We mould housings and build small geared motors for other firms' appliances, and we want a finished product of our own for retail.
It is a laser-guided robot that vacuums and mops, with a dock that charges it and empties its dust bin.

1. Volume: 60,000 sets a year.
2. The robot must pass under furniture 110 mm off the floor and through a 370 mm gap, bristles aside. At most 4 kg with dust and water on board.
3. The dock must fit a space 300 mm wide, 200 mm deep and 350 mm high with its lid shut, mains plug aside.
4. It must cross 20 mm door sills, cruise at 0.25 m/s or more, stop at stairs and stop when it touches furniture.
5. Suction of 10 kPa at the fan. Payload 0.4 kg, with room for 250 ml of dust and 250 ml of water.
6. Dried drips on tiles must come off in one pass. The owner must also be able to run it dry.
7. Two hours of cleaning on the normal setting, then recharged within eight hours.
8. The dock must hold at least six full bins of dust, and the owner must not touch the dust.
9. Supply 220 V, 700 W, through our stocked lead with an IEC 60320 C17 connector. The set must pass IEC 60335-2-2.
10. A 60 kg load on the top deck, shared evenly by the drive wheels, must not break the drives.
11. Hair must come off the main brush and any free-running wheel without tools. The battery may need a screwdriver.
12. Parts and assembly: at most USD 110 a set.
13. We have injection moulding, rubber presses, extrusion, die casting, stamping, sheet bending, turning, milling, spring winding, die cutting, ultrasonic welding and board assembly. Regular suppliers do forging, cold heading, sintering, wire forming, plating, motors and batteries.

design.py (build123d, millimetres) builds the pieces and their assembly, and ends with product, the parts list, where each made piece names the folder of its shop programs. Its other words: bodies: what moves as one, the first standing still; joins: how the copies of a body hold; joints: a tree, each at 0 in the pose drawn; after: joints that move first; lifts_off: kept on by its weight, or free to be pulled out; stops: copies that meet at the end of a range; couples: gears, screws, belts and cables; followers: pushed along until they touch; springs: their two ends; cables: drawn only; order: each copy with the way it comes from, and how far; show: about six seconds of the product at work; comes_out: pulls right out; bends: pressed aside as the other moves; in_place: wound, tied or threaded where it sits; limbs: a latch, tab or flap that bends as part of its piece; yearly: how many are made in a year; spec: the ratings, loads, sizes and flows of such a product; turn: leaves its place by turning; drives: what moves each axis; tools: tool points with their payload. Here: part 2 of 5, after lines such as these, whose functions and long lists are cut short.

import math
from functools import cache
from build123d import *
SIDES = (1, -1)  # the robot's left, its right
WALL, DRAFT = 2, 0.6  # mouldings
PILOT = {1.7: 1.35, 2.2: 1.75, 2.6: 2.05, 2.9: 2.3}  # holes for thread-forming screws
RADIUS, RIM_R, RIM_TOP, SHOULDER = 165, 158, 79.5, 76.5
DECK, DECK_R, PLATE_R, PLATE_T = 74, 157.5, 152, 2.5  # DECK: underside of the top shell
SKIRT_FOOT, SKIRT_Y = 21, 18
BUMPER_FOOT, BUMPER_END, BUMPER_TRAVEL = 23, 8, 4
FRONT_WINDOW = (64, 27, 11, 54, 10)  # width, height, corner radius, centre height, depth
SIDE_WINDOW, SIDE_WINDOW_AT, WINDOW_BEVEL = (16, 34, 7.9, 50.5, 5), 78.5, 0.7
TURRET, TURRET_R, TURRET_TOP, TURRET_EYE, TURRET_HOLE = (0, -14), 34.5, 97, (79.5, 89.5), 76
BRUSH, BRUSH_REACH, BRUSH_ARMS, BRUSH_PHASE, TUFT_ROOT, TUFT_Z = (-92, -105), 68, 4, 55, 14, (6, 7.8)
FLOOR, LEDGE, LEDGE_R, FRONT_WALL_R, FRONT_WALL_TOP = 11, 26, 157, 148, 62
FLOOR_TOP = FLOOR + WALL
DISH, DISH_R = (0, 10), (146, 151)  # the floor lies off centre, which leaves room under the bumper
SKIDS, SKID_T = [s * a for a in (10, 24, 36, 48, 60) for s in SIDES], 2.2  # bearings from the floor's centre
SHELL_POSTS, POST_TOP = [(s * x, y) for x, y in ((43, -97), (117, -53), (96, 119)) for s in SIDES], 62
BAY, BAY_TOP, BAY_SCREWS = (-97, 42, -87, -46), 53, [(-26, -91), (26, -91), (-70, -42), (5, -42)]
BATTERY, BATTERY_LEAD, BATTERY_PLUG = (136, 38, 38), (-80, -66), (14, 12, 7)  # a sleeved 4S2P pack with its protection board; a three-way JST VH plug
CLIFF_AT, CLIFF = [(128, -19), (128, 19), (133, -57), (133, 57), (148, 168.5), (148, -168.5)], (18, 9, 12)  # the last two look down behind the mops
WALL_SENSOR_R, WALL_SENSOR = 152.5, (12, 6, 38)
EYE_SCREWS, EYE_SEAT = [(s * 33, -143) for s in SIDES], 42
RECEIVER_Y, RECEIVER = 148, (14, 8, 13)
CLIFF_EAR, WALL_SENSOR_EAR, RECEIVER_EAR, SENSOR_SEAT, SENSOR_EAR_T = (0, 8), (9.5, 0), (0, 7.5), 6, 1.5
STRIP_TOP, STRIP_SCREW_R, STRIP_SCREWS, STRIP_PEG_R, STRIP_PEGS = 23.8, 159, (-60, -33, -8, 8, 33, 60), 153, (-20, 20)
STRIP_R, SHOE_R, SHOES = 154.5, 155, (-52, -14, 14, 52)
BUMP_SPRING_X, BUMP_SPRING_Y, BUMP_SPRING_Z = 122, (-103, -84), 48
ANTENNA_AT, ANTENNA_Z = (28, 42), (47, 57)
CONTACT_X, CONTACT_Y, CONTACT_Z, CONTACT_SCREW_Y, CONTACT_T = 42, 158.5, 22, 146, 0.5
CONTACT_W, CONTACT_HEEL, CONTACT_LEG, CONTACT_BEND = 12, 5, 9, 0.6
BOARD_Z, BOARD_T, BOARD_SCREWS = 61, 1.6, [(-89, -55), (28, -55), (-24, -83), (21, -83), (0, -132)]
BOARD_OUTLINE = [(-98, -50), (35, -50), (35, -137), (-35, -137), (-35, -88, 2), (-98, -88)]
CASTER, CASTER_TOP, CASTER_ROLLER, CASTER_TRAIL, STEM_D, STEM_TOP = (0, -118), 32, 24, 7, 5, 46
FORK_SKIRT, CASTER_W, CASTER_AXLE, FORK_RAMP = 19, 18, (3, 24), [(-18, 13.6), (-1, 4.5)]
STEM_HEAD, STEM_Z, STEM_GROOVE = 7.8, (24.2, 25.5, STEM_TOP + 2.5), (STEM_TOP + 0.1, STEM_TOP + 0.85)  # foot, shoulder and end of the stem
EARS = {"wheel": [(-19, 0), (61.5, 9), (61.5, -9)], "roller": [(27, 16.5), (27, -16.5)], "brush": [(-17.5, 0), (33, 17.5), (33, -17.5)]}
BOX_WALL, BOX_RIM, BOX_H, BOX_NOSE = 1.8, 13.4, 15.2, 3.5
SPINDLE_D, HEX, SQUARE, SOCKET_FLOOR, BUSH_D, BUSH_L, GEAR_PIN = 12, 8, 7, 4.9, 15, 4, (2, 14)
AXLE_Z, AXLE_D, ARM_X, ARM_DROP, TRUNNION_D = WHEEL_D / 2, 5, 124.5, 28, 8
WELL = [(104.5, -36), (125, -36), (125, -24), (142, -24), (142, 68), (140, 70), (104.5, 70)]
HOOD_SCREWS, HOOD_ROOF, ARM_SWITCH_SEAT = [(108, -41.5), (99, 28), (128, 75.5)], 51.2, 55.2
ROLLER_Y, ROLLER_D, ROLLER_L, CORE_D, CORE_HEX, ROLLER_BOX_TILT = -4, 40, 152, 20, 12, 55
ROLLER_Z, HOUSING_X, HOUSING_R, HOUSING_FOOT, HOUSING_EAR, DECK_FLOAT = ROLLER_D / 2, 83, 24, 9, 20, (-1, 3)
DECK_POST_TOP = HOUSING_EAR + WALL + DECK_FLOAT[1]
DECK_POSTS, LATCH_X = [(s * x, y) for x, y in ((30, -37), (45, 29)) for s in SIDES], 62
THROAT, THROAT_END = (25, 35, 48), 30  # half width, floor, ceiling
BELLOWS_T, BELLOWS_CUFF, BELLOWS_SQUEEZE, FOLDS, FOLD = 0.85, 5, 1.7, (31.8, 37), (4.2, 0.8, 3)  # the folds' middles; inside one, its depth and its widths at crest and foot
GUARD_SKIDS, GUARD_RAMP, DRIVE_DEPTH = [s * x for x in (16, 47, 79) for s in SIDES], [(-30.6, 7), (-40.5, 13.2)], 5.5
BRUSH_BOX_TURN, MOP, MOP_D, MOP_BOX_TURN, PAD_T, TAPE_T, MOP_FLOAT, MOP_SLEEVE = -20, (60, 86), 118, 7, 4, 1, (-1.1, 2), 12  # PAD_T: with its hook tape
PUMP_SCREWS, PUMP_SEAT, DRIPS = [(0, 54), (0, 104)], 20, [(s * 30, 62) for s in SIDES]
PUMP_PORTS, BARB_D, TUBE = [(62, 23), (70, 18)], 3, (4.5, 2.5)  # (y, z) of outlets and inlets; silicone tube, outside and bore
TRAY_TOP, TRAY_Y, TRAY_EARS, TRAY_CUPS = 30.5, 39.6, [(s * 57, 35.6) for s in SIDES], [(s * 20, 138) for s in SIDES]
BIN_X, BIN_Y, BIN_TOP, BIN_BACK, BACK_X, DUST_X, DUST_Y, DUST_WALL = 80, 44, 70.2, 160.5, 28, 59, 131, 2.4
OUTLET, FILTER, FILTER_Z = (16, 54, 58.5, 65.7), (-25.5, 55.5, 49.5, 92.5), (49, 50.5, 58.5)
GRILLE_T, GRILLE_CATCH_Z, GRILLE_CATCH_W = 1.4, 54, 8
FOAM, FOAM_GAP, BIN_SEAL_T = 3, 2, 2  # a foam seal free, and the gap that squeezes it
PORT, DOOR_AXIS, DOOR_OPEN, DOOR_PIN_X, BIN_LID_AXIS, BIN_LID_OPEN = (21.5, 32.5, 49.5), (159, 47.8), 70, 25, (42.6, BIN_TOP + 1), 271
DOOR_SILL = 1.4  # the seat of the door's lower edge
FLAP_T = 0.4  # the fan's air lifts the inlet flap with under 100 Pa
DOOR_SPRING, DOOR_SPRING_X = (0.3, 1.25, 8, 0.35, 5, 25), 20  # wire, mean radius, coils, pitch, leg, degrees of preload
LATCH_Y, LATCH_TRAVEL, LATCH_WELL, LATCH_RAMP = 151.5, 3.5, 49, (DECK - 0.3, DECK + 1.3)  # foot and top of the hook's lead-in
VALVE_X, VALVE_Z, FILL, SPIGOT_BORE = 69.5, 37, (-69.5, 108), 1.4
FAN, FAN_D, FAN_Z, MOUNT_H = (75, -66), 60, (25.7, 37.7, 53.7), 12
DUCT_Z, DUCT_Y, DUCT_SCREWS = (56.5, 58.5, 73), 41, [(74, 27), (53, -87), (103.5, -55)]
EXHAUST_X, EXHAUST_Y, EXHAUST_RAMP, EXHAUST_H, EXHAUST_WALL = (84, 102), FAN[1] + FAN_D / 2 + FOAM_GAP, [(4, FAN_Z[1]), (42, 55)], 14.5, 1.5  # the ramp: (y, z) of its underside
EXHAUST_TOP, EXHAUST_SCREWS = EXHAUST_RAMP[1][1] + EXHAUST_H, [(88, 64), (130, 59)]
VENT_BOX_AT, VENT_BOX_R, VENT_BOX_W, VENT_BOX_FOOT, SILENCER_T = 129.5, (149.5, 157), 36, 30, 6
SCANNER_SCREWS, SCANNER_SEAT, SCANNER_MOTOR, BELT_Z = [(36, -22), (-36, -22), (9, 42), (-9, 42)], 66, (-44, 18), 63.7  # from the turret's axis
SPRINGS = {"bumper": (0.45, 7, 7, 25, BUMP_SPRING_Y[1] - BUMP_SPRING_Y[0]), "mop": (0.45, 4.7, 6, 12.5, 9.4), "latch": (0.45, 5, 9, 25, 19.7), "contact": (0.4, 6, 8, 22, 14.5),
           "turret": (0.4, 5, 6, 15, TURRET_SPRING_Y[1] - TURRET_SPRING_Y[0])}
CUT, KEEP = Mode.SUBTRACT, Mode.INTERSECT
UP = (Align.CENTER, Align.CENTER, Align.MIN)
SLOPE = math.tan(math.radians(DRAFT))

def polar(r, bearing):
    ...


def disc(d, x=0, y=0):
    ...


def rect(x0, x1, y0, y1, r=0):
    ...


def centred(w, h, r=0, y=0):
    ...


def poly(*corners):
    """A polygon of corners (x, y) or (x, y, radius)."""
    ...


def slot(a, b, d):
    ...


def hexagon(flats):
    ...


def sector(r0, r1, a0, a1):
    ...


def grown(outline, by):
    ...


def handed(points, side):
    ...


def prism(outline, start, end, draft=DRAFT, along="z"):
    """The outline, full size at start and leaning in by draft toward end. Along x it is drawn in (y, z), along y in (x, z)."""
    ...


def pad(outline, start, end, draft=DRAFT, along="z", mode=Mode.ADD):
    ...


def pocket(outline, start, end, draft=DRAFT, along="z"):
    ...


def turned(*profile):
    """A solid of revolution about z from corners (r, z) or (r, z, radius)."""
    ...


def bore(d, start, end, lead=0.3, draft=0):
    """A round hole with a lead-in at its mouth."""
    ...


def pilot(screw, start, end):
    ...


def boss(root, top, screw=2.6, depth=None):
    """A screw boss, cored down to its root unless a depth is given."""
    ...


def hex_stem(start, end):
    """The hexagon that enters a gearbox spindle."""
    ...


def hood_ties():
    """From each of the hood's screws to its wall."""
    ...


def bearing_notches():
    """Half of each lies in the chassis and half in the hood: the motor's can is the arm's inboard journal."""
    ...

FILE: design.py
def make_caster_roller():
    r, end, eye = CASTER_ROLLER / 2, CASTER_W / 2, CASTER_AXLE[0] / 2 + 0.04
    with BuildPart() as p:
        with BuildSketch(Plane.XZ):
            with BuildLine():
                ThreePointArc((r - 2.2, -end), (r, 0), (r - 2.2, end))
                Polyline((r - 2.2, end), (r - 3.4, end), (r - 3.6, 1), (3.4, 1), (3.2, end), (eye + 0.1, end), (eye, 0), (eye + 0.1, -end), (3.2, -end), (3.4, -1), (r - 3.6, -1), (r - 3.4, -end), (r - 2.2, -end))
            make_face()
        revolve(axis=Axis.Z)
    return p.part


def make_caster_stem():
    r, (foot, shoulder, top), (low, high) = STEM_D / 2, STEM_Z, STEM_GROOVE
    with BuildPart() as p:
        add(turned((0, foot), (STEM_HEAD / 2, foot, 0.3), (STEM_HEAD / 2, shoulder), (r, shoulder), (r, low), (2, low), (2, high), (r, high), (r, top - 0.4), (r - 0.4, top), (0, top)))
    return p.part


# ---------------------------------------------------------------- chassis
def turn(point, angle, origin=(0, 0)):
    v = Vector(*point).rotate(Axis.Z, angle)
    return origin[0] + v.X, origin[1] + v.Y


def mop_turn(side):
    return 90 - side * (90 - MOP_BOX_TURN)


def tab_seats(points, toward, under):
    """Blocks and bosses for the sunk tabs of a cover whose outer face lies at under."""
    for at, to in zip(points, toward):
        pad(slot(at, to, 12.6), under + 1, under + 6.2)
        with Locations(at):
            pad(disc(5.6), under + 6.2, under + 12.5)


def tab_pockets(points, toward, under):
    for at, to in zip(points, toward):
        pocket(slot(at, to, 9), under - 1, under + 4.4)
        with Locations(at):
            pilot(2.6, under + 4.4, under + 11.3)


def tabs(points, toward, under):
    for at, to in zip(points, toward):
        pad(slot(at, to, 8.4), under, under + WALL, 0)
        with Locations(at):
            pad(disc(8.2), under + WALL, under + 4.4, 2)
            pocket(disc(5.5), under, under + 2.6, 1)
            pocket(disc(2.9), under, under + 4.4, 0)


BAY_CENTRE = ((BAY[0] + BAY[1]) / 2, (BAY[2] + BAY[3]) / 2)
BAY_TABS = [(x, y + math.copysign(5, BAY_CENTRE[1] - y)) for x, y in BAY_SCREWS]


def radial(r, bearing, z=0):
    return Rot(0, 0, bearing) * Pos(0, -r, z)


# Place, size and ear of the cliff sensors, the wall sensors and the dock receiver
SENSORS = [*[(radial(r, a, FLOOR_TOP), CLIFF, CLIFF_EAR) for r, a in CLIFF_AT], *[(radial(WALL_SENSOR_R, s * SIDE_WINDOW_AT, LEDGE), WALL_SENSOR, WALL_SENSOR_EAR) for s in SIDES],
           (radial(RECEIVER_Y, 180, FLOOR_TOP), RECEIVER, RECEIVER_EAR)]


def sensor_seat(place, size, ear):
    """A frame that locates a sensor, with the boss for its ear."""
    w, d, _ = size
    with Locations(place):
        pad(centred(w + 3, d + 3, 1) + disc(4.8, *ear), 0, SENSOR_SEAT)
        pocket(centred(w + 0.4, d + 0.4), SENSOR_SEAT, 0)
    with Locations(place * Pos(*ear)):
        pilot(2.2, SENSOR_SEAT, 0)


def dish_room():
    return Pos(*DISH) * turned((0, FLOOR_TOP), (DISH_R[0] - 1.5, FLOOR_TOP), (DISH_R[1] - 1.5, LEDGE), (0, LEDGE))


def well_room(side):
    return prism(poly(*handed(WELL, side)), AXLE_Z, FLOOR_TOP)


def receiver_notch():
    return prism(rect(-5, 5, RECEIVER_Y, 170), LEDGE, FLOOR_TOP + 4)


def skid(bearing):
    """A ramp of about 38 degrees from under the bumper's strip down to the floor: the nose rides up a 20 mm sill on these."""
    reach = STRIP_R - 0.5 + (DISH[1] - BUMPER_TRAVEL) * math.cos(math.radians(bearing))
    side = poly((0.5 - DISH_R[0], FLOOR), (-DISH_R[0], FLOOR), (-reach - 1, STRIP_TOP - WALL + 0.6), (-reach - 1, LEDGE), (0.7 - DISH_R[1], LEDGE), (0.7 - DISH_R[1], LEDGE - WALL))
    return Pos(*DISH) * Rot(0, 0, bearing) * (prism(side, -SKID_T, SKID_T, 0, "x") & prism(rect(-SKID_T / 2, SKID_T / 2, -reach, -140), LEDGE - 1, FLOOR))


def make_chassis():
    root, box_ear = FLOOR + 1, BOX_RIM - WALL
    brush_ears = [turn(ear, BRUSH_BOX_TURN, BRUSH) for ear in EARS["brush"]]
    with BuildPart() as p:
        buffer = disc(2 * (RADIUS - WALL - 0.06), 0, BUMPER_TRAVEL) & sector(100, 170, -66, 66)  # the bumper's wall meets this edge all along
        pad(disc(2 * LEDGE_R) + buffer + (disc(2 * RADIUS - 2 * WALL - 1) & rect(-170, 170, SKIRT_Y + 3, 170)), LEDGE, FLOOR, 0)
        add(dish_room(), mode=CUT)
        # front wall, with the seats of the bumper's springs
        for a0, a1 in ((-70, -59.5), (-23, 50), (59.5, 70)):
            pad(sector(FRONT_WALL_R, FRONT_WALL_R + 2.4, a0, a1), LEDGE, FRONT_WALL_TOP)
        pocket(rect(-39, 39, -160, -130), FRONT_WALL_TOP, EYE_SEAT - 2)
        for s in SIDES:
            x, y = s * BUMP_SPRING_X, BUMP_SPRING_Y[1]
            pad(rect(x - 5.8, x + 5.8, y - 5, y + 2.4) - rect(x - 3.6, x + 3.6, y - 6, y - 0.3), LEDGE - 6, BUMP_SPRING_Z + 5)
            pad(rect(x - 0.9, x + 0.9, y - 5, y + 1), LEDGE, BUMP_SPRING_Z - 3.6)
        # wheel wells
        for s in SIDES:
            pad(grown(poly(*handed(WELL, s)), WALL + 0.2), root, AXLE_Z)
            for tie in hood_ties():
                pad(tie if s > 0 else tie.mirror(Plane.YZ), root, AXLE_Z)
            with Locations(*handed(HOOD_SCREWS, s)):
                pad(disc(7.6), root, LEDGE)
                pad(disc(5.8), LEDGE, AXLE_Z)
                pocket(disc(4.2), FLOOR, LEDGE - WALL)
                pilot(2.6, AXLE_Z, LEDGE - 0.5)
            add(well_room(s), mode=CUT)
            pad(rect(s * (ARM_X - 2.4), s * (ARM_X - 0.2), 42, 71), root, AXLE_Z)  # keeps the arm outboard
            add([notch if s > 0 else notch.mirror(Plane.YZ) for notch in bearing_notches()], mode=CUT)
            pocket(poly(*handed([(105, -35.6), (124.6, -35.6), (124.6, -23.6), (141.6, -23.6), (141.6, 67.8), (139.8, 69.6), (124.4, 69.6), (124.4, 41.5), (105, 41.5)], s)), FLOOR, FLOOR_TOP, 0)
        # battery bay, caster well and the side brush's recess
        pad(grown(rect(*BAY, 2), WALL), root, BAY_TOP + WALL)
        tab_seats(BAY_SCREWS, BAY_TABS, FLOOR)
        pocket(rect(*BAY, 2), FLOOR, BAY_TOP)
        tab_pockets(BAY_SCREWS, BAY_TABS, FLOOR)
        with Locations(BATTERY_LEAD):
            pocket(centred(BATTERY_PLUG[0] + 6, BATTERY_PLUG[1] + 3, 2), BAY_TOP, BAY_TOP + WALL, 0)
        with Locations(CASTER):
            pad(disc(50), root, CASTER_TOP + 4)
            pocket(disc(46), FLOOR, CASTER_TOP + 2)
            pad(disc(9), CASTER_TOP + 2, CASTER_TOP, 0)
            pad(disc(9), CASTER_TOP + 4, STEM_TOP)
            bore(STEM_D + 0.36, STEM_TOP, CASTER_TOP, draft=DRAFT)
        with Locations(BRUSH):
            pad(disc(31), root, LEDGE)
            pocket(disc(27), FLOOR, LEDGE - WALL)
            pocket(disc(BUSH_D + 3.9), LEDGE - WALL, LEDGE, 0)
        # posts and bosses
        with Locations(*SHELL_POSTS):
            pad(disc(10.8), root, POST_TOP + 1.5)
            pocket(disc(7.2), FLOOR, POST_TOP - WALL)
            bore(6.3, POST_TOP + 1.5, POST_TOP)
            pocket(disc(3.2), POST_TOP - WALL, POST_TOP, 0)
        with Locations(brush_ears[0], brush_ears[1]):
            pad(disc(8.6), root, LEDGE)
            pocket(disc(5), FLOOR, LEDGE - WALL)
        with Locations(*brush_ears):
            boss(LEDGE, LEDGE + box_ear)
        with Locations(*[turn(ear, mop_turn(s), (s * MOP[0], MOP[1])) for s in SIDES for ear in EARS["brush"]]):
            boss(FLOOR_TOP, FLOOR_TOP + box_ear)
        with Locations(BOARD_SCREWS[-1]):
            pad(disc(8.6), CASTER_TOP + 4, BAY_TOP + WALL)
            pocket(disc(5), CASTER_TOP + 2, BAY_TOP)
        with Locations(*BOARD_SCREWS):
            boss(BAY_TOP + WALL, BOARD_Z)
        with Locations(*DECK_POSTS):
            pad(centred(8.4, 1.3) + centred(1.3, 8.4), FLOOR_TOP, HOUSING_EAR + DECK_FLOAT[0])
            boss(FLOOR_TOP, DECK_POST_TOP)
        for points, foot, top, screw in ((EYE_SCREWS, LEDGE, EYE_SEAT, 2.6), (PUMP_SCREWS, FLOOR_TOP, PUMP_SEAT, 2.6), (TRAY_EARS, FLOOR_TOP, TRAY_TOP - WALL, 2.6), (TRAY_CUPS, FLOOR_TOP, TRAY_TOP - 4.6, 2.6),
                                         ([(s * CONTACT_X, CONTACT_SCREW_Y) for s in SIDES], FLOOR_TOP, LEDGE, 2.2)):
            with Locations(*points):
                boss(foot, top, screw)
        # fan seat, with the speaker under it
        with Locations(FAN):
            pad(disc(37.8), FLOOR_TOP, FAN_Z[1] - 4)
            pocket(disc(33.9), FAN_Z[1] - 4, FLOOR_TOP)
            pocket(rect(-2.5, 2.5, 10, 25), FAN_Z[1] - 4, FLOOR_TOP + 2)
            with PolarLocations(15.9, 4, 45):
                pad(centred(3, 1.4), FLOOR_TOP, FAN_Z[0] - WALL)
            pocket(Compound([disc(2.4, *polar(r, a)) for r, n in ((0, 1), (4.5, 6), (9, 12)) for a in range(0, 360, 360 // n)]), FLOOR, FLOOR_TOP, 0)
        # sensors
        for seat in SENSORS:
            sensor_seat(*seat)
        with Locations(*[radial(r, a) for r, a in CLIFF_AT]):
            pocket(centred(CLIFF[0] - 3, CLIFF[1] - 3, 2), FLOOR, FLOOR_TOP, 0)
        add(receiver_notch(), mode=CUT)
        # openings in floor and ledge
        pocket(rect(-101.4, 90, ROLLER_Y - 28, ROLLER_Y + 28, 2), FLOOR, FLOOR_TOP, 0)
        for x in GUARD_SKIDS:
            pocket(rect(x - 2, x + 2, GUARD_RAMP[1][0] - 1, ROLLER_Y), FLOOR, FLOOR_TOP, 0)
        for s in SIDES:
            pocket(disc(BUSH_D + 3.9, s * MOP[0], MOP[1]), FLOOR, FLOOR_TOP, 0)
            pocket(rect(s * CONTACT_X - 6.2, s * CONTACT_X + 6.2, CONTACT_Y - 1.2, 170), LEDGE, LEDGE - 3, 0)
        with Locations(*DRIPS):
            r, tip = BARB_D / 2, FLOOR_TOP + 5.4
            add(turned((0, FLOOR_TOP), (r, FLOOR_TOP), (r, tip - 2.4), (r + 0.15, tip - 1.8), (r - 0.2, tip), (0, tip)))  # its barb strips from the core
            pocket(disc(1.3), FLOOR, tip + 1)
        for a in STRIP_SCREWS:
            x, y = polar(STRIP_SCREW_R, a)
            pocket(slot((x, y - 6), (x, y + BUMPER_TRAVEL + 0.2), 7.8), LEDGE - 3, LEDGE, 0)
        for a in STRIP_PEGS:
            x, y = polar(STRIP_PEG_R, a)
            pocket(slot((x, y + 0.2), (x, y + BUMPER_TRAVEL + 0.3), 3.4), LEDGE - 3, LEDGE, 0)
        with Locations(DISH):  # the floor's rim, and the skids ahead of it
            add(turned((DISH_R[0], FLOOR), (DISH_R[1], LEDGE - WALL), (190, LEDGE - WALL), (190, FLOOR - 2), (DISH_R[0], FLOOR - 2)), mode=CUT)
        add([skid(a) for a in SKIDS if math.dist(Vector(DISH) + Vector(polar(DISH_R[0], a)), Vector(BRUSH)) > 20])
    return p.part


def make_battery_cover():
    plate = grown(rect(*BAY, 2), -0.3)
    with BuildPart() as p:
        pad(plate, FLOOR, FLOOR_TOP, 0)
        for y in (-9, 9):
            pad(rect(BAY[0] + 6, BAY[1] - 6, BAY_CENTRE[1] + y - 0.6, BAY_CENTRE[1] + y + 0.6), FLOOR_TOP, FLOOR_TOP + 0.6, 0)
        tabs(BAY_SCREWS, BAY_TABS, FLOOR)
    return p.part


def make_battery():
    length, width, height = BATTERY
    with BuildPart() as p:
        pad(centred(width, height, 9, height / 2), -length / 2, length / 2, 0, "x")
        with Locations(Vector(BATTERY_LEAD) - Vector(BAY_CENTRE)):
            pad(centred(*BATTERY_PLUG[:2]), height, height + BATTERY_PLUG[2], 0)  # keyed plug: the pack is drawn out on its leads and unplugged from below
    return p.part


def make_battery_pad():
    with BuildPart() as p:
        pad(centred(30, 18, 2), 0, 1.6, 0)
    return p.part


def make_charge_contact():
    """An angle of strip: its foot is screwed to the chassis and its face meets the dock's plunger."""
    t, r, face = CONTACT_T, CONTACT_BEND, CONTACT_Y - CONTACT_SCREW_Y
    with BuildPart() as p:
        pad(poly((-CONTACT_HEEL, 0), (face - t, 0, r), (face - t, -CONTACT_LEG), (face, -CONTACT_LEG), (face, t, r + t), (-CONTACT_HEEL, t)), -CONTACT_W / 2, CONTACT_W / 2, 0, "x")
        pocket(disc(2.5), 0, t, 0)
    return p.part


# ---------------------------------------------------------------- roller deck
ROLLER_BOX = Plane((-HOUSING_X, ROLLER_Y, ROLLER_Z), x_dir=(0, -math.cos(math.radians(ROLLER_BOX_TILT)), math.sin(math.radians(ROLLER_BOX_TILT))), z_dir=(-1, 0, 0)).location
ROLLER_SCREWS = [tuple((ROLLER_BOX * Pos(*ear)).position)[1:] for ear in EARS["roller"]]


def throat(grow=0):
    half, low, high = THROAT
    return rect(-half - grow, half + grow, low - grow, high + grow, 2 + grow)


def throat_room():
    return prism(throat(), THROAT_END, ROLLER_Y + WALL, along="y")


def block_slot():
    """The slot in the housing's end that takes the bearing block."""
    y = ROLLER_Y
    return prism(poly((y - 7.3, HOUSING_FOOT), (y + 7.3, HOUSING_FOOT), (y + 7.05, ROLLER_Z + 7.05, 6.9), (y - 7.05, ROLLER_Z + 7.05, 6.9)), HOUSING_X - 4, HOUSING_X + 2, 0, "x")


def housing_holes():
    """For the gearbox's nose and screws, and to core the screws' blocks."""
    cores = [rect(y - 1.3, y + 1.3, foot + 1.5, z - 3) for (y, z), foot in zip(ROLLER_SCREWS, (ROLLER_Z + HOUSING_R - 1, HOUSING_EAR))]
    pilots = [disc(PILOT[2.6], *at) for at in ROLLER_SCREWS]
    return [prism(disc(BUSH_D + 3.8, ROLLER_Y, ROLLER_Z), -HOUSING_X, -HOUSING_X + 3, 0, "x"), *[prism(hole, -HOUSING_X, -HOUSING_X + 7.7, along="x") for hole in cores + pilots]]


def make_roller_housing():
    y, r, top = ROLLER_Y, HOUSING_R, ROLLER_Z + HOUSING_R
    with BuildPart() as p:
        pad(poly((y - r, HOUSING_FOOT), (y + r, HOUSING_FOOT), (y + r + 0.2, HOUSING_EAR), (y + r, top, r - 1), (y - r, top, r - 1), (y - r - 0.2, HOUSING_EAR)), -HOUSING_X, HOUSING_X + 1, 0, "x")
        pad(poly((-90, HOUSING_FOOT), (HOUSING_X, HOUSING_FOOT), (HOUSING_X + 0.2, HOUSING_EAR), (HOUSING_X - 0.1, top + 1), (-90, top + 1)), -40, 40, 0, "y", KEEP)
        pad(throat(WALL + 0.3), y, THROAT_END, along="y")
        for sy, sz in ROLLER_SCREWS:  # blocks for the gearbox
            foot = HOUSING_EAR if sz < top else top - 2
            pad(rect(-HOUSING_X - 1, -HOUSING_X + 9, sy - 2.9, sy + 2.9), foot, sz + 2.8)
            if sz < top:
                pad(rect(-HOUSING_X - 1, -HOUSING_X + 2, sy, y - r + 6), foot, sz + 2.8)
        pocket(rect(-100, -HOUSING_X, -60, 60), 0, 70, 0)
        for px, py in DECK_POSTS:
            pad(slot((px, py), (px, y), 9.6) - disc(5.9, px, py), HOUSING_EAR, HOUSING_EAR + WALL, 0)
        for s in SIDES:  # catches for the guard
            pad(rect(s * LATCH_X - 4, s * LATCH_X + 4, y - r - 0.9, y + r + 0.9), HOUSING_EAR, HOUSING_EAR + WALL, 0)
        room = prism(poly((y - r + 1.8, HOUSING_FOOT), (y + r - 1.8, HOUSING_FOOT), (y + r - 2.2, top - WALL, r - 3), (y - r + 2.2, top - WALL, r - 3)), -90, 90, 0, "x")
        add(room & prism(centred(2 * (HOUSING_X - 1.8), 90), HOUSING_FOOT, top), mode=CUT)
        add([throat_room(), block_slot(), *housing_holes()], mode=CUT)
    return p.part


CATCH_Z = HOUSING_EAR + WALL + 0.05
CATCH_RAMP = [(0.35, CATCH_Z + 0.55), (1.0, CATCH_Z - 0.1)]  # 45 degrees: a pull of about 13 N at one end of the guard frees it


def under_guard_skid(x):
    (_, low), (nose, _) = GUARD_RAMP
    return prism(poly(*GUARD_RAMP, (nose - 1, GUARD_RAMP[1][1]), (nose - 1, low)), x - 2, x + 2, 0, "x")


def make_roller_guard():
    y, r, under = ROLLER_Y, HOUSING_R, HOUSING_FOOT - WALL
    with BuildPart() as p:
        pad(rect(0.2 - HOUSING_X, HOUSING_X + 3, y - r - 2.6, y + r + 2.6, 2) - centred(ROLLER_L + 5, 35, 3, y), under, HOUSING_FOOT, 0)
        for s in SIDES:
            for k in SIDES:
                arm = [(1.15, HOUSING_FOOT), (2.6, HOUSING_FOOT), (2.45, CATCH_Z + 3.4), (1.3, CATCH_Z + 3.4), (0.35, CATCH_Z + 0.9), *CATCH_RAMP]
                add(prism(poly(*[(y + k * (r + d), z) for d, z in arm]), s * LATCH_X - 5, s * LATCH_X + 5, 0, "x") & prism(rect(s * LATCH_X - 4, s * LATCH_X + 4, -40, 40), HOUSING_FOOT, 30))
                pocket(rect(s * LATCH_X - 4.2, s * LATCH_X + 4.2, y + k * (r - 1), y + k * (r + 1.15)), under, HOUSING_FOOT, 0)
        nose, top = GUARD_RAMP[1][0], GUARD_RAMP[1][1] + 1.2
        for x in GUARD_SKIDS:  # these ramps begin above the chassis' floor, so that a sill lifts the deck
            plan = rect(x - 1.2, x + 1.2, nose, y - r - 0.4)
            add((prism(plan, under, HOUSING_FOOT, 0) + prism(plan, HOUSING_FOOT, top)) - under_guard_skid(x))
    return p.part


LIP_SECTION = [(0, 0), (4.5, 0), (4.5, -1), (1.2, -1), (-0.6, -6), (-1.6, -6)]
BLADE_SECTION = (1.5, 7.5, 2.6)  # thickness, radius and width of its dovetail root


def make_guard_lip():
    with BuildPart() as p:
        pad(poly(*LIP_SECTION), -ROLLER_L / 2, ROLLER_L / 2, 0, "x")
    return p.part


def blade_section(squeeze=0.1):
    t, root, wide = BLADE_SECTION
    side = [((wide + squeeze) / 2, root), ((t + squeeze) / 2, root + 1.5), ((t + squeeze) / 2, ROLLER_D / 2)]
    return poly(*side, *handed(side, -1)[::-1])


def core_section():
    return disc(CORE_D) - hexagon(CORE_HEX) - [Rot(0, 0, a) * blade_section(0) for a in (0, 180)]


def make_roller_core():
    with BuildPart() as p:
        extrude(core_section(), ROLLER_L / 2, both=True)
    return p.part


def make_roller_blade():
    with BuildPart() as p:
        extrude(blade_section(), ROLLER_L / 2, both=True)
    return p.part

def make_bristle_row():
    """A backing that is bonded round the core, with its tufts set in a V."""
    count, twist = 25, 60
    with BuildPart() as p:
        extrude(sector(CORE_D / 2 + 0.02, CORE_D / 2 + 0.8, 45, 135), ROLLER_L / 2, both=True)
        tuft = Rot(0, 90, 0) * turned((0, CORE_D / 2 + 0.4), (1.2, CORE_D / 2 + 0.4), (2.2, ROLLER_D / 2 - 0.1), (0, ROLLER_D / 2 - 0.1))
        along = [2 * k / (count - 1) - 1 for k in range(count)]
        add([Pos(0, 0, f * (ROLLER_L / 2 - 4)) * Rot(0, 0, twist * (abs(f) - 0.5)) * tuft for f in along])
    return p.part


def roller_end():
    """A flange on z = 0 and a hexagon in the core below it; in the housing both ends are shut in."""
    pad(disc(26), 0, WALL, 0)
    pad(hexagon(CORE_HEX + 0.08), 0, -7.4, 0)
    pad(hexagon(CORE_HEX + 0.08), -7.4, -8, 25)


def make_roller_drive_end():
    """Its square enters the socket at full size, with the play that lets the roller tilt out for cleaning."""
    full, square = HOUSING_X - BOX_NOSE - ROLLER_L / 2 + DRIVE_DEPTH, centred(SQUARE - 0.9, SQUARE - 0.9)
    with BuildPart() as p:
        roller_end()
        pad(square, WALL, full, 0)
        pad(square, full, full + 0.6, 40)
        pocket(disc(8.6), -8, 0)
        pocket(disc(3.2), 0, full - 1.4)
    return p.part


def make_roller_idle_end():
    with BuildPart() as p:
        roller_end()
        pocket(disc(9.6) - disc(5.8), -8, 0)
        pad(disc(4.8), WALL, WALL + 0.8, 0)
        bore(2.96, WALL + 0.8, -5.2, 0.2)
    return p.part


def make_bearing_block():
    """Its axis is z, with the bearing's seat on z = 0; its foot stands on the guard."""
    with BuildPart() as p:
        pad(disc(18), 0, 1.8, 0)
        pad(disc(13.9) + rect(-1.5, 1.5, HOUSING_FOOT - ROLLER_Z, 0), 0, 7)
        bore(9.91, 0, 4)
        pocket(disc(7.5), 4, 5.5, 0)
    return p.part


def make_bellows():
    """Drawn free. Its two folds press its end lightly on the bin, and the end covers the inlet over the deck's whole float."""
    depth, crest, foot = FOLD
    with BuildPart() as p:
        for wall, mode in ((BELLOWS_T, Mode.ADD), (0, CUT)):
            flank = 0.8 * wall
            fold = [(-foot / 2 - flank, 0), (-crest / 2 - flank, depth), (crest / 2 + flank, depth), (foot / 2 + flank, 0)]
            folds = [(middle + y, grow) for middle in FOLDS for y, grow in fold][1:]
            cuff = [(y, WALL - 0.1) for y in (THROAT_END - BELLOWS_CUFF, folds[0][0] - 0.6)]
            end = [(BIN_Y - 3.3 - flank, 0), (BIN_Y - 2.7 - flank, WALL + 0.5), (BIN_Y + BELLOWS_SQUEEZE, WALL + 0.5)]
            loft([Plane.XZ.offset(-y) * throat(grow + wall) for y, grow in cuff + folds + end], ruled=True, mode=mode)
    return p.part


# ---------------------------------------------------------------- mops
MOP_SEAT = FLOOR_TOP + SOCKET_FLOOR - SPRINGS["mop"][4]  # the spring's seat in the stem


def drip_windows(low, high):
    """The water drips through these to the pad."""
    with PolarLocations(38, 8, 22.5):
        pocket(centred(12, 20, 3), low, high, 0)


def make_mop_disc():
    top, r = PAD_T + WALL, MOP_D / 2 - 1
    with BuildPart() as p:
        add(turned((0, PAD_T), (r, PAD_T), (r, top + 1.2, 0.6), (r - 1.4, top + 1.2), (r - 1.4, top), (0, top)))
        with PolarLocations(0, 8):
            pad(rect(3.5, r - 1, -0.6, 0.6), top, top + 1.2, 0)
        drip_windows(PAD_T, top)
        add(hex_stem(top, FLOOR_TOP + SOCKET_FLOOR - MOP_FLOAT[1]))
        pocket(disc(5.2), FLOOR_TOP + SOCKET_FLOOR, MOP_SEAT)
        pocket(disc(4.8), PAD_T, FLOOR_TOP + SOCKET_FLOOR - MOP_SLEEVE - MOP_FLOAT[0], 1)
        pocket(disc(3.45), PAD_T, MOP_SEAT, 0)
    return p.part


def make_hook_tape():
    """Self-adhesive, on the disc. The pad's loop back clings to it, and peels off for washing or for a dry run."""
    with BuildPart() as p:
        pad(disc(MOP_D - 4) - disc(8), 0, TAPE_T, 0)
        drip_windows(0, TAPE_T)
    return p.part


def make_mop_pad():
    with BuildPart() as p:
        Cylinder(MOP_D / 2, PAD_T - TAPE_T, align=UP)
        Hole(4)
    return p.part


def make_pump():
    (_, front), (_, rear) = PUMP_SCREWS
    with BuildPart() as p:
        pad(rect(-7, 7, front + 5, front + 22, 2), FLOOR_TOP + 0.5, FLOOR_TOP + 14, 0)
        pad(disc(12, 0, PUMP_SEAT), front + 22, rear - 5, 0, "y")
        pad(slot(*PUMP_SCREWS, 7) - [disc(2.9, *at) for at in PUMP_SCREWS], PUMP_SEAT, PUMP_SEAT + WALL, 0)
        for y, z in PUMP_PORTS:
            pad(disc(BARB_D, y, z) - disc(SPIGOT_BORE, y, z), -11, 11, 0, "x")
    return p.part


def tube(*corners, radius):
    with BuildPart() as p:
        with BuildLine() as path:
            FilletPolyline(*corners, radius=radius)
        with BuildSketch(path.wire() ^ 0):
            Circle(TUBE[0] / 2)
            Circle(TUBE[1] / 2, mode=CUT)
        sweep(path=path.wire())
    return p.part


def feed_tube(side):
    """From the spigot down under the tray to the pump."""
    y, z = PUMP_PORTS[1]
    return tube(*handed([(VALVE_X, TRAY_Y - 1.2, VALVE_Z), (VALVE_X, 26.5, VALVE_Z), (VALVE_X, 26.5, 22), (VALVE_X, 52, 22), (44, y, z), (7.2, y, z)], side), radius=7)


def make_left_feed_tube():
    return feed_tube(1)


def make_right_feed_tube():
    return feed_tube(-1)


def make_drip_tube():
    x, z = DRIPS[0][0], PUMP_PORTS[0][1]
    return tube((7.2, 0, z), (x, 0, z), (x, 0, FLOOR_TOP + 0.2), radius=4.5)


# ---------------------------------------------------------------- bin with tank
def bin_plan(inset=0):
    return rect(inset - BIN_X, BIN_X - inset, BIN_Y + inset, 200, max(3 - inset, 1)) & disc(2 * (RADIUS - 0.4 - inset))


def dust_plan(grow=0, front=BIN_Y + WALL):
    x, y = DUST_X + grow, DUST_Y + grow
    return poly((-x, front), (x, front), (x, y, 26 + grow), (-x, y, 26 + grow))


def tank_plan(inset=0):
    return (bin_plan(WALL + inset) & rect(-90, 90, 0, BIN_BACK - WALL - inset)) - dust_plan(DUST_WALL + inset, 0)


def port_room():
    """What the rear slide forms: the tunnel from the dust chamber, the door's recess, the groove for its hinge and the seat of its spring."""
    (half, low, high), (y, z), (wire, r, coils, pitch, leg, _) = PORT, DOOR_AXIS, DOOR_SPRING
    spring = slot((y, z), (y + 4, z), 2 * r + wire + 0.4) + rect(y + r - wire / 2, y + 4, z, z + leg + 0.5)
    return (prism(rect(2.5 - half, half - 2.5, low + DOOR_SILL, high - 4), BIN_BACK, DUST_Y - 1, along="y") + prism(rect(-half, half, low, high), BIN_BACK, y - 0.35, 0, "y")
            + prism(slot((y, z), (y + 4, z), 2.2), -DOOR_PIN_X - 0.2, DOOR_PIN_X + 0.2, 0, "x") + prism(spring, DOOR_SPRING_X - 0.4, DOOR_SPRING_X + coils * pitch + 0.4, 0, "x"))


def front_ports():
    return prism(throat() + rect(*OUTLET, 1.5) + [disc(6, s * VALVE_X, VALVE_Z) for s in SIDES], BIN_Y - 1, BIN_Y + 3, 0, "y")


def back_recess():
    return prism(rect(-BACK_X, BACK_X, TRAY_TOP - 1, BIN_TOP + 1), 180, BIN_BACK, 0, "y")


def latch_notch():
    return prism(rect(-7.3, 7.3, BIN_BACK - 3, 170), BIN_TOP, BIN_TOP - 7 - LATCH_TRAVEL)


def hinge_lug(side):
    return rect(side * (DUST_X + 0.9), side * (DUST_X + 6.2), BIN_LID_AXIS[0] - 2.4, BIN_Y + 1)


def make_bin():
    floor, (half, _, high) = TRAY_TOP + WALL, PORT
    with BuildPart() as p:
        pad(bin_plan(), BIN_TOP, TRAY_TOP)
        pocket(dust_plan(), BIN_TOP, floor)
        pocket(tank_plan(), BIN_TOP, floor)
        pad(rect(0.4 - half, half - 0.4, DUST_Y + 0.5, BIN_BACK - 1), floor, LATCH_WELL)
        pad(rect(-12.2, 12.2, LATCH_Y - 7, BIN_BACK - 1), LATCH_WELL, BIN_TOP)
        pocket(rect(-10.2, 10.2, LATCH_Y - 4.9, BIN_BACK - WALL), BIN_TOP, LATCH_WELL)
        pad(rect(-DOOR_PIN_X - 1.9, DOOR_PIN_X + 1.9, BIN_BACK - 4.4, BIN_BACK - 1), floor, high + WALL)
        for s in SIDES:  # the lid's pins lie on these lugs
            pad(hinge_lug(s), BIN_TOP, BIN_TOP - 1.8, 0)
        pad(disc(3.6, 0, LATCH_Y), LATCH_WELL, LATCH_WELL + 4)
        for room in (back_recess(), latch_notch(), port_room(), front_ports()):
            add(room, mode=CUT)
    return p.part


def make_bin_back():
    """Closes the door's hinge in, and gives the dock's mouth a face to seal on."""
    half, low, high = PORT
    with BuildPart() as p:
        pad(rect(0.2 - BACK_X, BACK_X - 0.2, TRAY_TOP + 0.2, BIN_TOP + WALL), BIN_BACK, 170, 1, "y")
        pad(disc(2 * (RADIUS - 0.4)), TRAY_TOP, DECK, 0, mode=KEEP)
        pocket(rect(-half, half, low, DOOR_LINTEL), 170, BIN_BACK - 1, along="y")
        pocket(rect(-7.4, 7.4, BIN_TOP - 7.3 - LATCH_TRAVEL, 80), 170, BIN_BACK - 1, along="y")
    return p.part


DOOR_LINTEL = DOOR_AXIS[1] + 1


def make_tank_cover():
    y, z = BIN_LID_AXIS
    with BuildPart() as p:
        pad(bin_plan() - dust_plan(0.9, 0) - rect(-BACK_X, BACK_X, BIN_BACK, 170) - rect(-5.4, 5.4, BIN_BACK - 1, 170) - disc(13, *FILL), BIN_TOP, BIN_TOP + WALL, 0)
        round_tank = lambda inset: tank_plan(inset) - rect(-12 - inset, 12 + inset, LATCH_Y - 6.8 - inset, 170)
        pad(round_tank(0) - round_tank(1.2), BIN_TOP, BIN_TOP - 2, 0)  # a tongue all round the tank locates the cover, and is welded to the walls in shear
        for s in SIDES:  # bridges over the lid's pins
            pad(hinge_lug(s), BIN_TOP, BIN_TOP + 2.9, 0)
            pocket(rect(s * DUST_X, s * (DUST_X + 4.9), y - 1.05, y + 1.05), BIN_TOP, z + 1, 0)
    return p.part


def filter_window():
    """The filter frame is open toward the bin's outlet."""
    return prism(rect(*OUTLET), BIN_Y - 20, FILTER[2] + 1, 0, "y")


def beside_filter(side, points, wide):
    """A profile (distance from the filter's end, z) in the middle of one end of the filter frame."""
    x, y = FILTER[side > 0], (FILTER[2] + FILTER[3]) / 2
    return prism(poly(*[(x + side * d, z) for d, z in points]), y - wide / 2, y + wide / 2, 0, "y")


def grille_groove(side, reach=2):
    return beside_filter(side, [(0.6, GRILLE_CATCH_Z), (reach, GRILLE_CATCH_Z), (reach, GRILLE_CATCH_Z + 3), (0.6, GRILLE_CATCH_Z + 3)], GRILLE_CATCH_W + 1)


def lid_skirt(inset=0):
    return dust_plan(-FOAM_GAP - inset, BIN_Y + WALL + FOAM_GAP + inset)


def make_bin_lid():
    """Opens until it lies on the bin's front wall; its seal's friction keeps it shut."""
    (y, z), (x0, x1, y0, y1) = BIN_LID_AXIS, FILTER
    with BuildPart() as p:
        pad(dust_plan(0.7, y), BIN_TOP, BIN_TOP + WALL, 0)
        pad(disc(1.9, y, z), -DUST_X - 4.6, DUST_X + 4.6, 0, "x")
        pad(lid_skirt() - lid_skirt(1.3), BIN_TOP, BIN_TOP - BIN_SEAL_T - 0.5)
        pad(grown(rect(*FILTER), 1.5) - grown(rect(*FILTER), -0.5), BIN_TOP, FILTER_Z[0])  # filter frame
        add([filter_window(), *map(grille_groove, SIDES)], mode=CUT)
        for x in (x0 + 14, x0 + 38, x1 - 14):
            pad(rect(x - 0.7, x + 0.7, y0 + 14, y1 + 0.5), BIN_TOP, FILTER_Z[2])
        with Locations((0, DUST_Y - 18)):  # two cups with a rib to pinch between them
            pad(centred(38, 20, 5.5), BIN_TOP, BIN_TOP - 6)
            pocket(Compound([rect(s * 1.1, s * 17.4, -8.4, 8.4, 4) for s in SIDES]), BIN_TOP + WALL, BIN_TOP - 4.4)
    return p.part


def make_bin_seal():
    with BuildPart() as p:
        pad(lid_skirt(-2.8) - lid_skirt(), 0, BIN_SEAL_T, 0)
        fillet(p.edges().filter_by(Axis.Z).group_by(Axis.Y)[0], 1.2)
    return p.part


def outlet_gasket(beside, thick):
    x0, x1, low, high = OUTLET
    with BuildPart() as p:
        pad(rect(x0 - beside, x1 + beside, low - 3, BIN_TOP - BIN_SEAL_T, 1) - rect(*OUTLET, 1), 0, thick, 0)
    return p.part


def make_filter_gasket():
    """Between the filter frame and the bin's outlet: no air gets to the fan past the filter."""
    return outlet_gasket(2.8, FOAM)


def make_filter():
    """Pleats in a soft frame."""
    x0, x1, y0, y1 = FILTER
    _, low, high = FILTER_Z
    count = 32
    with BuildPart() as p:
        pad(rect(*FILTER) - rect(x0 + 2, x1 - 2, y0 + 2, y1 - 2), low, high, 0)
        folds = [(x0 + 1 + (x1 - x0 - 2) * k / count, low + 0.3 + (high - low - 2.6) * (k % 2)) for k in range(count + 1)]
        pad(poly(*folds, *[(x, z + 2) for x, z in folds[::-1]]), y0 + 1, y1 - 1, 0, "y")
    return p.part


def make_pre_filter():
    with BuildPart() as p:
        pad(rect(*FILTER, 0.5), *FILTER_Z[:2], 0)
    return p.part


GRILLE_BARB = [(0.8, GRILLE_CATCH_Z + 0.1), (1.37, GRILLE_CATCH_Z + 0.05)]


def make_filter_grille():
    """Snaps on the lid's frame and holds both filters up against the dock's suction. A fingernail frees either catch."""
    (x0, x1, y0, y1), top = FILTER, FILTER_Z[0]
    y, under, half = (y0 + y1) / 2, top - GRILLE_T, GRILLE_CATCH_W / 2
    with BuildPart() as p:
        pad(grown(rect(*FILTER), 1.2) + rect(x0 - 2.6, x1 + 2.6, y - half - 4, y + half + 4), under, top, 0)
        with Locations(((x0 + x1) / 2, y)):
            with GridLocations(15.6, 20.6, 5, 2):
                pocket(centred(14, 19, 1), under, top, 0)
        for s in SIDES:
            add(beside_filter(s, [(1.5, top), (2.6, top), (2.5, GRILLE_CATCH_Z + 2.6), (1.6, GRILLE_CATCH_Z + 2.6), (0.8, GRILLE_CATCH_Z + 0.6), *GRILLE_BARB], 2 * half + 1)
                & prism(rect(-40, 70, y - half, y + half), top, BIN_TOP))
            add(beside_filter(s, [(0, under), (1.5, under), (1.5, top), (0, top)], 2 * half + 0.4), mode=CUT)
    return p.part


def make_inlet_flap():
    half, low, high = THROAT
    with BuildPart() as p:
        pad(rect(-half - 1.5, half + 1.5, low - high - 3.5, 0, 1), 0, FLAP_T, 0)
    return p.part


def make_emptying_door():
    """Its hinge is the x axis; its spring and the robot's own suction keep it on its seat, and about 500 Pa from the dock open it."""
    (half, low, _), (wire, r, *_) = PORT, DOOR_SPRING
    with BuildPart() as p:
        pad(disc(2), -DOOR_PIN_X, DOOR_PIN_X, 0, "x")
        pad(rect(0.4 - half, half - 0.4, low + 0.4 - DOOR_AXIS[1], 0) - rect(DOOR_SPRING_X - 0.4, half, -1.6, 1), -0.35, r - wire / 2, 0, "y")
    return p.part


def make_door_spring():
    """A torsion spring about x; one leg lies on the door and one on the bin."""
    wire, r, coils, pitch, leg, _ = DOOR_SPRING
    with BuildPart() as p:
        pad(disc(2 * r + wire) - disc(2 * r - wire), -wire / 2 - 0.02, coils * pitch + wire / 2 + 0.02, 0, "x")
        pad(disc(wire - 0.02, 0, r), 0, -leg, 0)
        pad(disc(wire - 0.02, coils * pitch, r), 0, leg, 0)
    return p.part


def make_bin_latch():
    """Its skirt reaches down the well, so that it doesn't cock under the thumb or under the shell's rim."""
    thumb, (foot, top) = BIN_TOP - 7, LATCH_RAMP
    with BuildPart() as p:
        pad(rect(-9.8, 9.8, LATCH_Y - 4.5, BIN_BACK - WALL - 0.4), thumb, BIN_TOP)
        pad(rect(-9.8, 9.8, LATCH_Y - 4.5, BIN_BACK - 4.8) - rect(-8.4, 8.4, LATCH_Y - 3.1, BIN_BACK), thumb, LATCH_WELL + LATCH_TRAVEL + 0.3)
        pad(rect(-7, 7, BIN_BACK - 3, RADIUS - 2.5, 1), thumb, BIN_TOP)
        pad(rect(-7, 7, BIN_BACK - 3, RADIUS + 1, 1), thumb, thumb + WALL, 0)  # the thumb presses this ledge, against a finger under the port's lintel
        add(prism(poly((BIN_BACK - 0.8, BIN_TOP), (RADIUS - 2.9, BIN_TOP), (RADIUS - 2.95, top), (RADIUS - 3.1, top), (BIN_BACK - 0.76, foot)), -6, 6, 0, "x") & prism(rect(-5, 5, 150, 170), BIN_TOP, 80))
        pocket(rect(-8.4, 8.4, LATCH_Y - 3.1, BIN_BACK - 3.8) + rect(-5.6, 5.6, LATCH_Y, RADIUS - 4), thumb, LATCH_WELL + SPRINGS["latch"][4])
        pad(disc(3.6, 0, LATCH_Y), LATCH_WELL + SPRINGS["latch"][4], thumb + 1.5)
    return p.part


def make_fill_plug():
    top = BIN_TOP + WALL
    with BuildPart() as p:
        add(turned((0, top + 0.85), (8.2, top + 0.85), (8.2, top), (6.8, top), (6.8, top - 3.4), (6, top - 4.4), (4.8, top - 4.4), (4.6, top - 1), (0, top - 1)))
        Hole(0.65)  # lets air into the tank
    return p.part


def make_tank_valve():
    with BuildPart() as p:
        add(turned((1.9, -0.8), (4.2, -0.8), (4.2, 0.45), (3.2, 0.45), (3.2, 2.3), (3.7, 2.3), (2.6, 3.8), (2.2, 8), (1.35, 8), (1.35, 0.2)))
    return p.part


def make_water_spigot():
    with BuildPart() as p:
        add(turned((SPIGOT_BORE / 2, -6), (BARB_D / 2 - 0.25, -6), (BARB_D / 2 + 0.15, -4.7), (BARB_D / 2, -4.4), (BARB_D / 2, -1), (3.5, -1), (3.5, 0), (2.02, 0), (2.02, 2.2), (3.5, 2.2), (3.5, 3.2), (1.5, 3.2), (1.5, 10), (1, 11), (SPIGOT_BORE / 2, 11)))
    return p.part


def make_bin_tray():
    under, x = TRAY_TOP - WALL, BIN_X + 0.1
    inside = disc(2 * (RADIUS - WALL - 1))
    with BuildPart() as p:
        pad((rect(-x - 2.3, x + 2.3, TRAY_Y, 200) & inside) + (rect(-x, x, 100, 200) & disc(2 * RADIUS - 1)) + [slot(at, (at[0], TRAY_Y + 4), 7) for at in TRAY_EARS], under, TRAY_TOP, 0)
        pad(sector(RADIUS - 2.3, RADIUS - 0.5, 152, 208), under, LEDGE + 0.8, 0)
        for s in SIDES:
            pad(rect(s * x, s * (x + 2.3), TRAY_Y, 200) & inside, TRAY_TOP, DECK - 0.4)
            pad(rect(s * 63, s * (x + 1), TRAY_Y, TRAY_Y + 2.2), TRAY_TOP, VALVE_Z + 7)
            pad(rect(s * 63, s * 64.6, TRAY_Y + 1, BIN_Y + 0.4), TRAY_TOP, TRAY_TOP + 3, 0)  # the bin's stop
            pocket(poly((s * VALVE_X - 2.2, VALVE_Z + 8), (s * VALVE_X - 1.98, VALVE_Z - 2, 1.9), (s * VALVE_X + 1.98, VALVE_Z - 2, 1.9), (s * VALVE_X + 2.2, VALVE_Z + 8)), TRAY_Y - 1, TRAY_Y + 3, 0, "y")
            pocket(disc(6, *turn(EARS["brush"][0], mop_turn(s), (s * MOP[0], MOP[1]))), under, TRAY_TOP, 0)
        with Locations(*TRAY_CUPS):
            pad(disc(9), under, TRAY_TOP - 4.6, 0)
            pocket(disc(5.8), TRAY_TOP, TRAY_TOP - 2.6, 0)
        with Locations(*TRAY_CUPS, *TRAY_EARS):
            pocket(disc(2.9), TRAY_TOP, LEDGE - 1, 0)
    return p.part


# ---------------------------------------------------------------- fan, duct and scanner
def duct_plan(inset=0):
    x, y = FAN
    with BuildSketch() as s:
        add(poly((OUTLET[0] - WALL, DUCT_Y), (OUTLET[1] + WALL, DUCT_Y), (OUTLET[1] + WALL, DUCT_Y - 4, 6), (x + 24, -20, 20), (x + 24, y - 24, 23), (x - 25, y - 24, 23), (x - 28, -8, 20), (32, 15, 20), (OUTLET[0] - WALL, 27, 6)))
        if inset:
            offset(amount=-inset, kind=Kind.INTERSECTION)
    return s.sketch


def duct_ears():
    return [slot(at, to, 7) for at, to in zip(DUCT_SCREWS, ((60, 18), FAN, FAN))]


def duct_room():
    return prism(duct_plan(WALL), DUCT_Z[1], DUCT_Z[2] - WALL) + prism(rect(OUTLET[0] + 0.2, OUTLET[1] - 0.2, DUCT_Y - 3, DUCT_Y + 2), DUCT_Z[1], OUTLET[3])


def make_fan_duct():
    _, low, high = DUCT_Z
    with BuildPart() as p:
        pad(duct_plan(), low, high)
        for ear in duct_ears():
            pad(ear, low, low + WALL)
        add(duct_room(), mode=CUT)
        with Locations(*DUCT_SCREWS):
            pocket(disc(2.9), low, low + WALL, 0)
    return p.part


def make_duct_floor():
    with BuildPart() as p:
        pad(duct_plan() + duct_ears() - disc(24, *FAN) - [disc(2.9, *at) for at in DUCT_SCREWS], *DUCT_Z[:2], 0)
        pad((duct_plan(WALL + 0.2) - duct_plan(WALL + 1.3)) & rect(0, 120, -100, DUCT_Y - 8), DUCT_Z[1], DUCT_Z[1] + 1.2, 0)
    return p.part


def make_duct_gasket():
    return outlet_gasket(3, 4)


def make_fan_gasket():
    with BuildPart() as p:
        pad(disc(40) - disc(25), 0, 4, 0)
    return p.part


def vent_box(x, y):
    """A point along the left vent, and at a distance from the robot's centre."""
    return turn((x, -y), VENT_BOX_AT)


def exhaust_plan():
    (x0, x1), (inner, outer), half = EXHAUST_X, VENT_BOX_R, VENT_BOX_W / 2
    return poly((x0, EXHAUST_Y), (x1, EXHAUST_Y), (x1, 46, 4), (122, 57, 10), (136, 76, 6), vent_box(-half, outer), vent_box(half, outer), vent_box(half, inner), (*vent_box(-3, inner), 4), (113, 78, 6), (x0, 54, 14))


def over_exhaust(rise):
    """All that lies more than rise above the exhaust duct's underside."""
    (y0, z0), (y1, z1) = EXHAUST_RAMP
    return prism(poly((-60, z0 + rise), (y0, z0 + rise), (y1, z1 + rise), (140, z1 + rise), (140, 100), (-60, 100)), 60, 170, 0, "x")


def vent_shaft(inset):
    """The duct's end reaches down behind the vent."""
    half = VENT_BOX_W / 2 - inset
    return prism(Rot(0, 0, VENT_BOX_AT) * rect(-half, half, -VENT_BOX_R[0] - inset, -VENT_BOX_R[1] - 2 * inset), EXHAUST_TOP, VENT_BOX_FOOT + inset)


def exhaust_room():
    wall, (x0, x1) = EXHAUST_WALL, EXHAUST_X
    plan = grown(exhaust_plan(), -wall) + rect(x0 + wall, x1 - wall, EXHAUST_Y - 3, EXHAUST_Y + 5)
    return (prism(plan, EXHAUST_TOP, VENT_BOX_FOOT) & over_exhaust(wall)) + vent_shaft(wall)


def make_exhaust_duct():
    """Leads the fan's air over the left wheel's motor and through the silencer to the vent, so that none blows at the floor."""
    with BuildPart() as p:
        add([prism(exhaust_plan(), EXHAUST_TOP, VENT_BOX_FOOT) & over_exhaust(0), vent_shaft(0)])
        for at, to in zip(EXHAUST_SCREWS, ((93, 58), (124, 64))):
            pad(slot(at, to, 7) - disc(2.9, *at), EXHAUST_TOP, EXHAUST_TOP - WALL, 0)
        add([over_exhaust(EXHAUST_H), exhaust_room()], mode=CUT)
    return p.part


def make_exhaust_lid():
    with BuildPart() as p:
        add((prism(exhaust_plan(), FAN_Z[1], DECK, 0) & over_exhaust(EXHAUST_H)) - over_exhaust(EXHAUST_H + EXHAUST_WALL))
        tongue = grown(exhaust_plan(), -EXHAUST_WALL - 0.3) - grown(exhaust_plan(), -EXHAUST_WALL - 1.4)  # locates it between the duct's walls
        for y0, y1, z in ((EXHAUST_Y + 5, EXHAUST_RAMP[0][0] - 2, FAN_Z[1] + EXHAUST_H), (EXHAUST_RAMP[1][0] + 2, 80, EXHAUST_TOP)):
            pad(tongue & rect(0, 170, y0, y1), z, z - 1, 0)
    return p.part


def make_exhaust_gasket():
    wide, high = EXHAUST_X[1] - EXHAUST_X[0], EXHAUST_H + EXHAUST_WALL
    with BuildPart() as p:
        pad(centred(wide, high, 1) - centred(wide - 4.4, high - 4, 1), 0, FOAM, 0)
    return p.part


def make_silencer():
    """Open-cell foam, squeezed between the exhaust duct and the vent."""
    with BuildPart() as p:
        pad(rect(-VENT_BOX_W / 2, VENT_BOX_W / 2, VENT_BOX_FOOT, EXHAUST_TOP + EXHAUST_WALL, 1), 0, SILENCER_T, 0)
    return p.part


def make_motor_mount():
    """A rubber cup for the tail of either fan's motor, which stands on z = 0."""
    with BuildPart() as p:
        add(turned((6, -WALL), (16, -WALL), (17, -1), (17.1, MOUNT_H), (14.4, MOUNT_H), (13.7, MOUNT_H - 1), (13.7, 0), (6, 0)))
    return p.part


def impeller(d, low, high, eye):
    pad(disc(d), low, low + 1, 0)
    with PolarLocations(0, 9):
        pad(Pos(eye / 2, 0) * Rot(0, 0, 40) * rect(0, (d - eye) * 0.53, -0.4, 0.4), low + 1, high, 0)


def make_fan():
    foot, low, high = FAN_Z
    r = FAN_D / 2
    with BuildPart() as p:
        pad(disc(28), foot, low, 0)
        x0, x1 = (x - FAN[0] for x in EXHAUST_X)
        pad(disc(FAN_D) + rect(x0, x1, 0, r), low, high, 0)
        pocket(disc(FAN_D - 3) + rect(x0 + 1.5, x1 - 1.5, 0, r), low + 1.5, high - 1.5, 0)
        pad(disc(44), high - 3.5, high, 0)
        pocket(disc(22), high - 4, high, 0)
        pocket(disc(3.04), foot + 2, low + 2, 0)
    return p.part


def make_fan_rotor():
    foot, low, high = FAN_Z
    with BuildPart() as p:
        pad(disc(3), foot + 2.2, low + 7, 0)
        impeller(44, low + 3, high - 4.2, 18)
    return p.part


def make_scanner():
    with BuildPart() as p:
        pad(disc(68), 55.5, 62, 0)
        pad(slot((0, 0), SCANNER_MOTOR, 26), 57, 62, 0)
        pad(disc(24, *SCANNER_MOTOR), 49.5, 57, 0)
        for at in SCANNER_SCREWS:
            pad(slot((0, 0), at, 6.6), 60, 62, 0)
        with Locations(*SCANNER_SCREWS):
            pad(disc(9), 60, SCANNER_SEAT, 0)
            pocket(disc(2.9), 59, SCANNER_SEAT, 0)
        pocket(disc(20.1) + disc(2.04, *SCANNER_MOTOR), 62, 57, 0)
    return p.part


BELT_D, BELT_PULLEYS = 1.5, (29, 5.8)  # radii at the belt's middle


def groove(r):
    return [(r, BELT_Z - 1.4), (r, BELT_Z - 1), (r - BELT_D / 2, BELT_Z - 0.8), (r - BELT_D / 2, BELT_Z + 0.8), (r, BELT_Z + 1), (r, BELT_Z + 1.4)]


def make_scanner_head():
    with BuildPart() as p:
        add(turned((0, 57.2), (10, 57.2), (10, BELT_Z - 1.4), *groove(BELT_PULLEYS[0]), (30.5, BELT_Z + 2.4), (30.5, TURRET_TOP - 4, 1.5), (0, TURRET_TOP - 4)))
        for x, d in ((-10, 5), (9, 8)):  # laser and lens
            pocket(disc(d, x, sum(TURRET_EYE) / 2), 32, 24, 0, "y")
    return p.part


def make_scanner_pulley():
    with BuildPart() as p:
        add(turned((0, 57.2), (1, 57.2), (1, BELT_Z - 1.4), *groove(BELT_PULLEYS[1]), (0, BELT_Z + 1.4)))
    return p.part


def make_scanner_belt():
    big, small = BELT_PULLEYS
    span, way = math.hypot(*SCANNER_MOTOR), math.degrees(math.atan2(*SCANNER_MOTOR[::-1]))
    wrap = math.degrees(math.acos((big - small) / span))
    on_big, on_small = lambda a: turn((big, 0), way + a), lambda a: turn((small, 0), way + a, SCANNER_MOTOR)
    with BuildPart() as p:
        with BuildLine(Plane.XY.offset(BELT_Z)) as loop:
            Line(on_small(wrap), on_big(wrap))
            ThreePointArc(on_big(wrap), on_big(180), on_big(-wrap))
            Line(on_big(-wrap), on_small(-wrap))
            ThreePointArc(on_small(-wrap), on_small(0), on_small(wrap))
        with BuildSketch(loop.wire() ^ 0):
            Circle(BELT_D / 2)
        sweep(path=loop.wire())
    return p.part


# ---------------------------------------------------------------- boards, sensors and standard parts
def board(outline, screws):
    with BuildPart() as p:
        extrude(outline, BOARD_T)
        with Locations(*screws):
            Hole(1.5)
    return p.part


def make_main_board():
    return board(poly(*BOARD_OUTLINE), BOARD_SCREWS)


def sensor_body(size, ear):
    w, d, h = size
    pad(centred(w, d), 0, h, 0)
    pad(slot((0, 0), ear, 5) - disc(2.5, *ear), SENSOR_SEAT, SENSOR_SEAT + SENSOR_EAR_T, 0)


def sensor(size, ear, lenses):
    """A housing with lenses (x, z) that look along -y."""
    d = size[1]
    with BuildPart() as p:
        sensor_body(size, ear)
        for x, z in lenses:
            pad(disc(4, x, z), -d / 2, -d / 2 - 0.8, 20, "y")
    return p.part


def make_wall_sensor():
    return sensor(WALL_SENSOR, WALL_SENSOR_EAR, [(0, SIDE_WINDOW[3] - LEDGE + k * 8) for k in SIDES])


def make_dock_receiver():
    with BuildPart() as p:
        add(sensor(RECEIVER, RECEIVER_EAR, [(k * 2.6, RECEIVER[2] - 4) for k in SIDES]))
        pad(rect(-0.4, 0.4, -RECEIVER[1] / 2 - 6, 0), RECEIVER[2] - 7, RECEIVER[2], 0)  # the blade between its two eyes
    return p.part


def make_cliff_sensor():
    with BuildPart() as p:
        sensor_body(CLIFF, CLIFF_EAR)
        with GridLocations(8, 0, 2, 1):
            pad(disc(4.5), 0, -1.5, 20)
    return p.part


def make_obstacle_sensor():
    (x, y), z = EYE_SCREWS[0], FRONT_WINDOW[3]
    with BuildPart() as p:
        pad(rect(-28, 28, y - 4.5, y + 4, 1.5), EYE_SEAT, z + 11, 0)
        pad(slot(*EYE_SCREWS, 7) - [disc(2.9, *at) for at in EYE_SCREWS], EYE_SEAT, EYE_SEAT + WALL, 0)
        for lens, d in ((-20, 6), (0, 9), (20, 6)):
            pad(disc(d, lens, z), y - 4.5, y - 5.5, 20, "y")
    return p.part


def make_antenna():
    """A film that is stuck inside the chassis' front wall."""
    face = [(FRONT_WALL_R + (z - LEDGE) * SLOPE - 0.02, z) for z in ANTENNA_Z]
    with BuildPart() as p:
        add(turned(*face, *[(r - 0.3, z) for r, z in face[::-1]]))
        pad(sector(140, 160, *ANTENNA_AT), LEDGE, DECK, 0, mode=KEEP)
    return p.part


def make_speaker():
    with BuildPart() as p:
        add(turned((12.5, 0), (14, 0), (14, 2.4), (8, 3.4), (8, 5), (0, 5), (0, 1.6), (5, 2)))
    return p.part
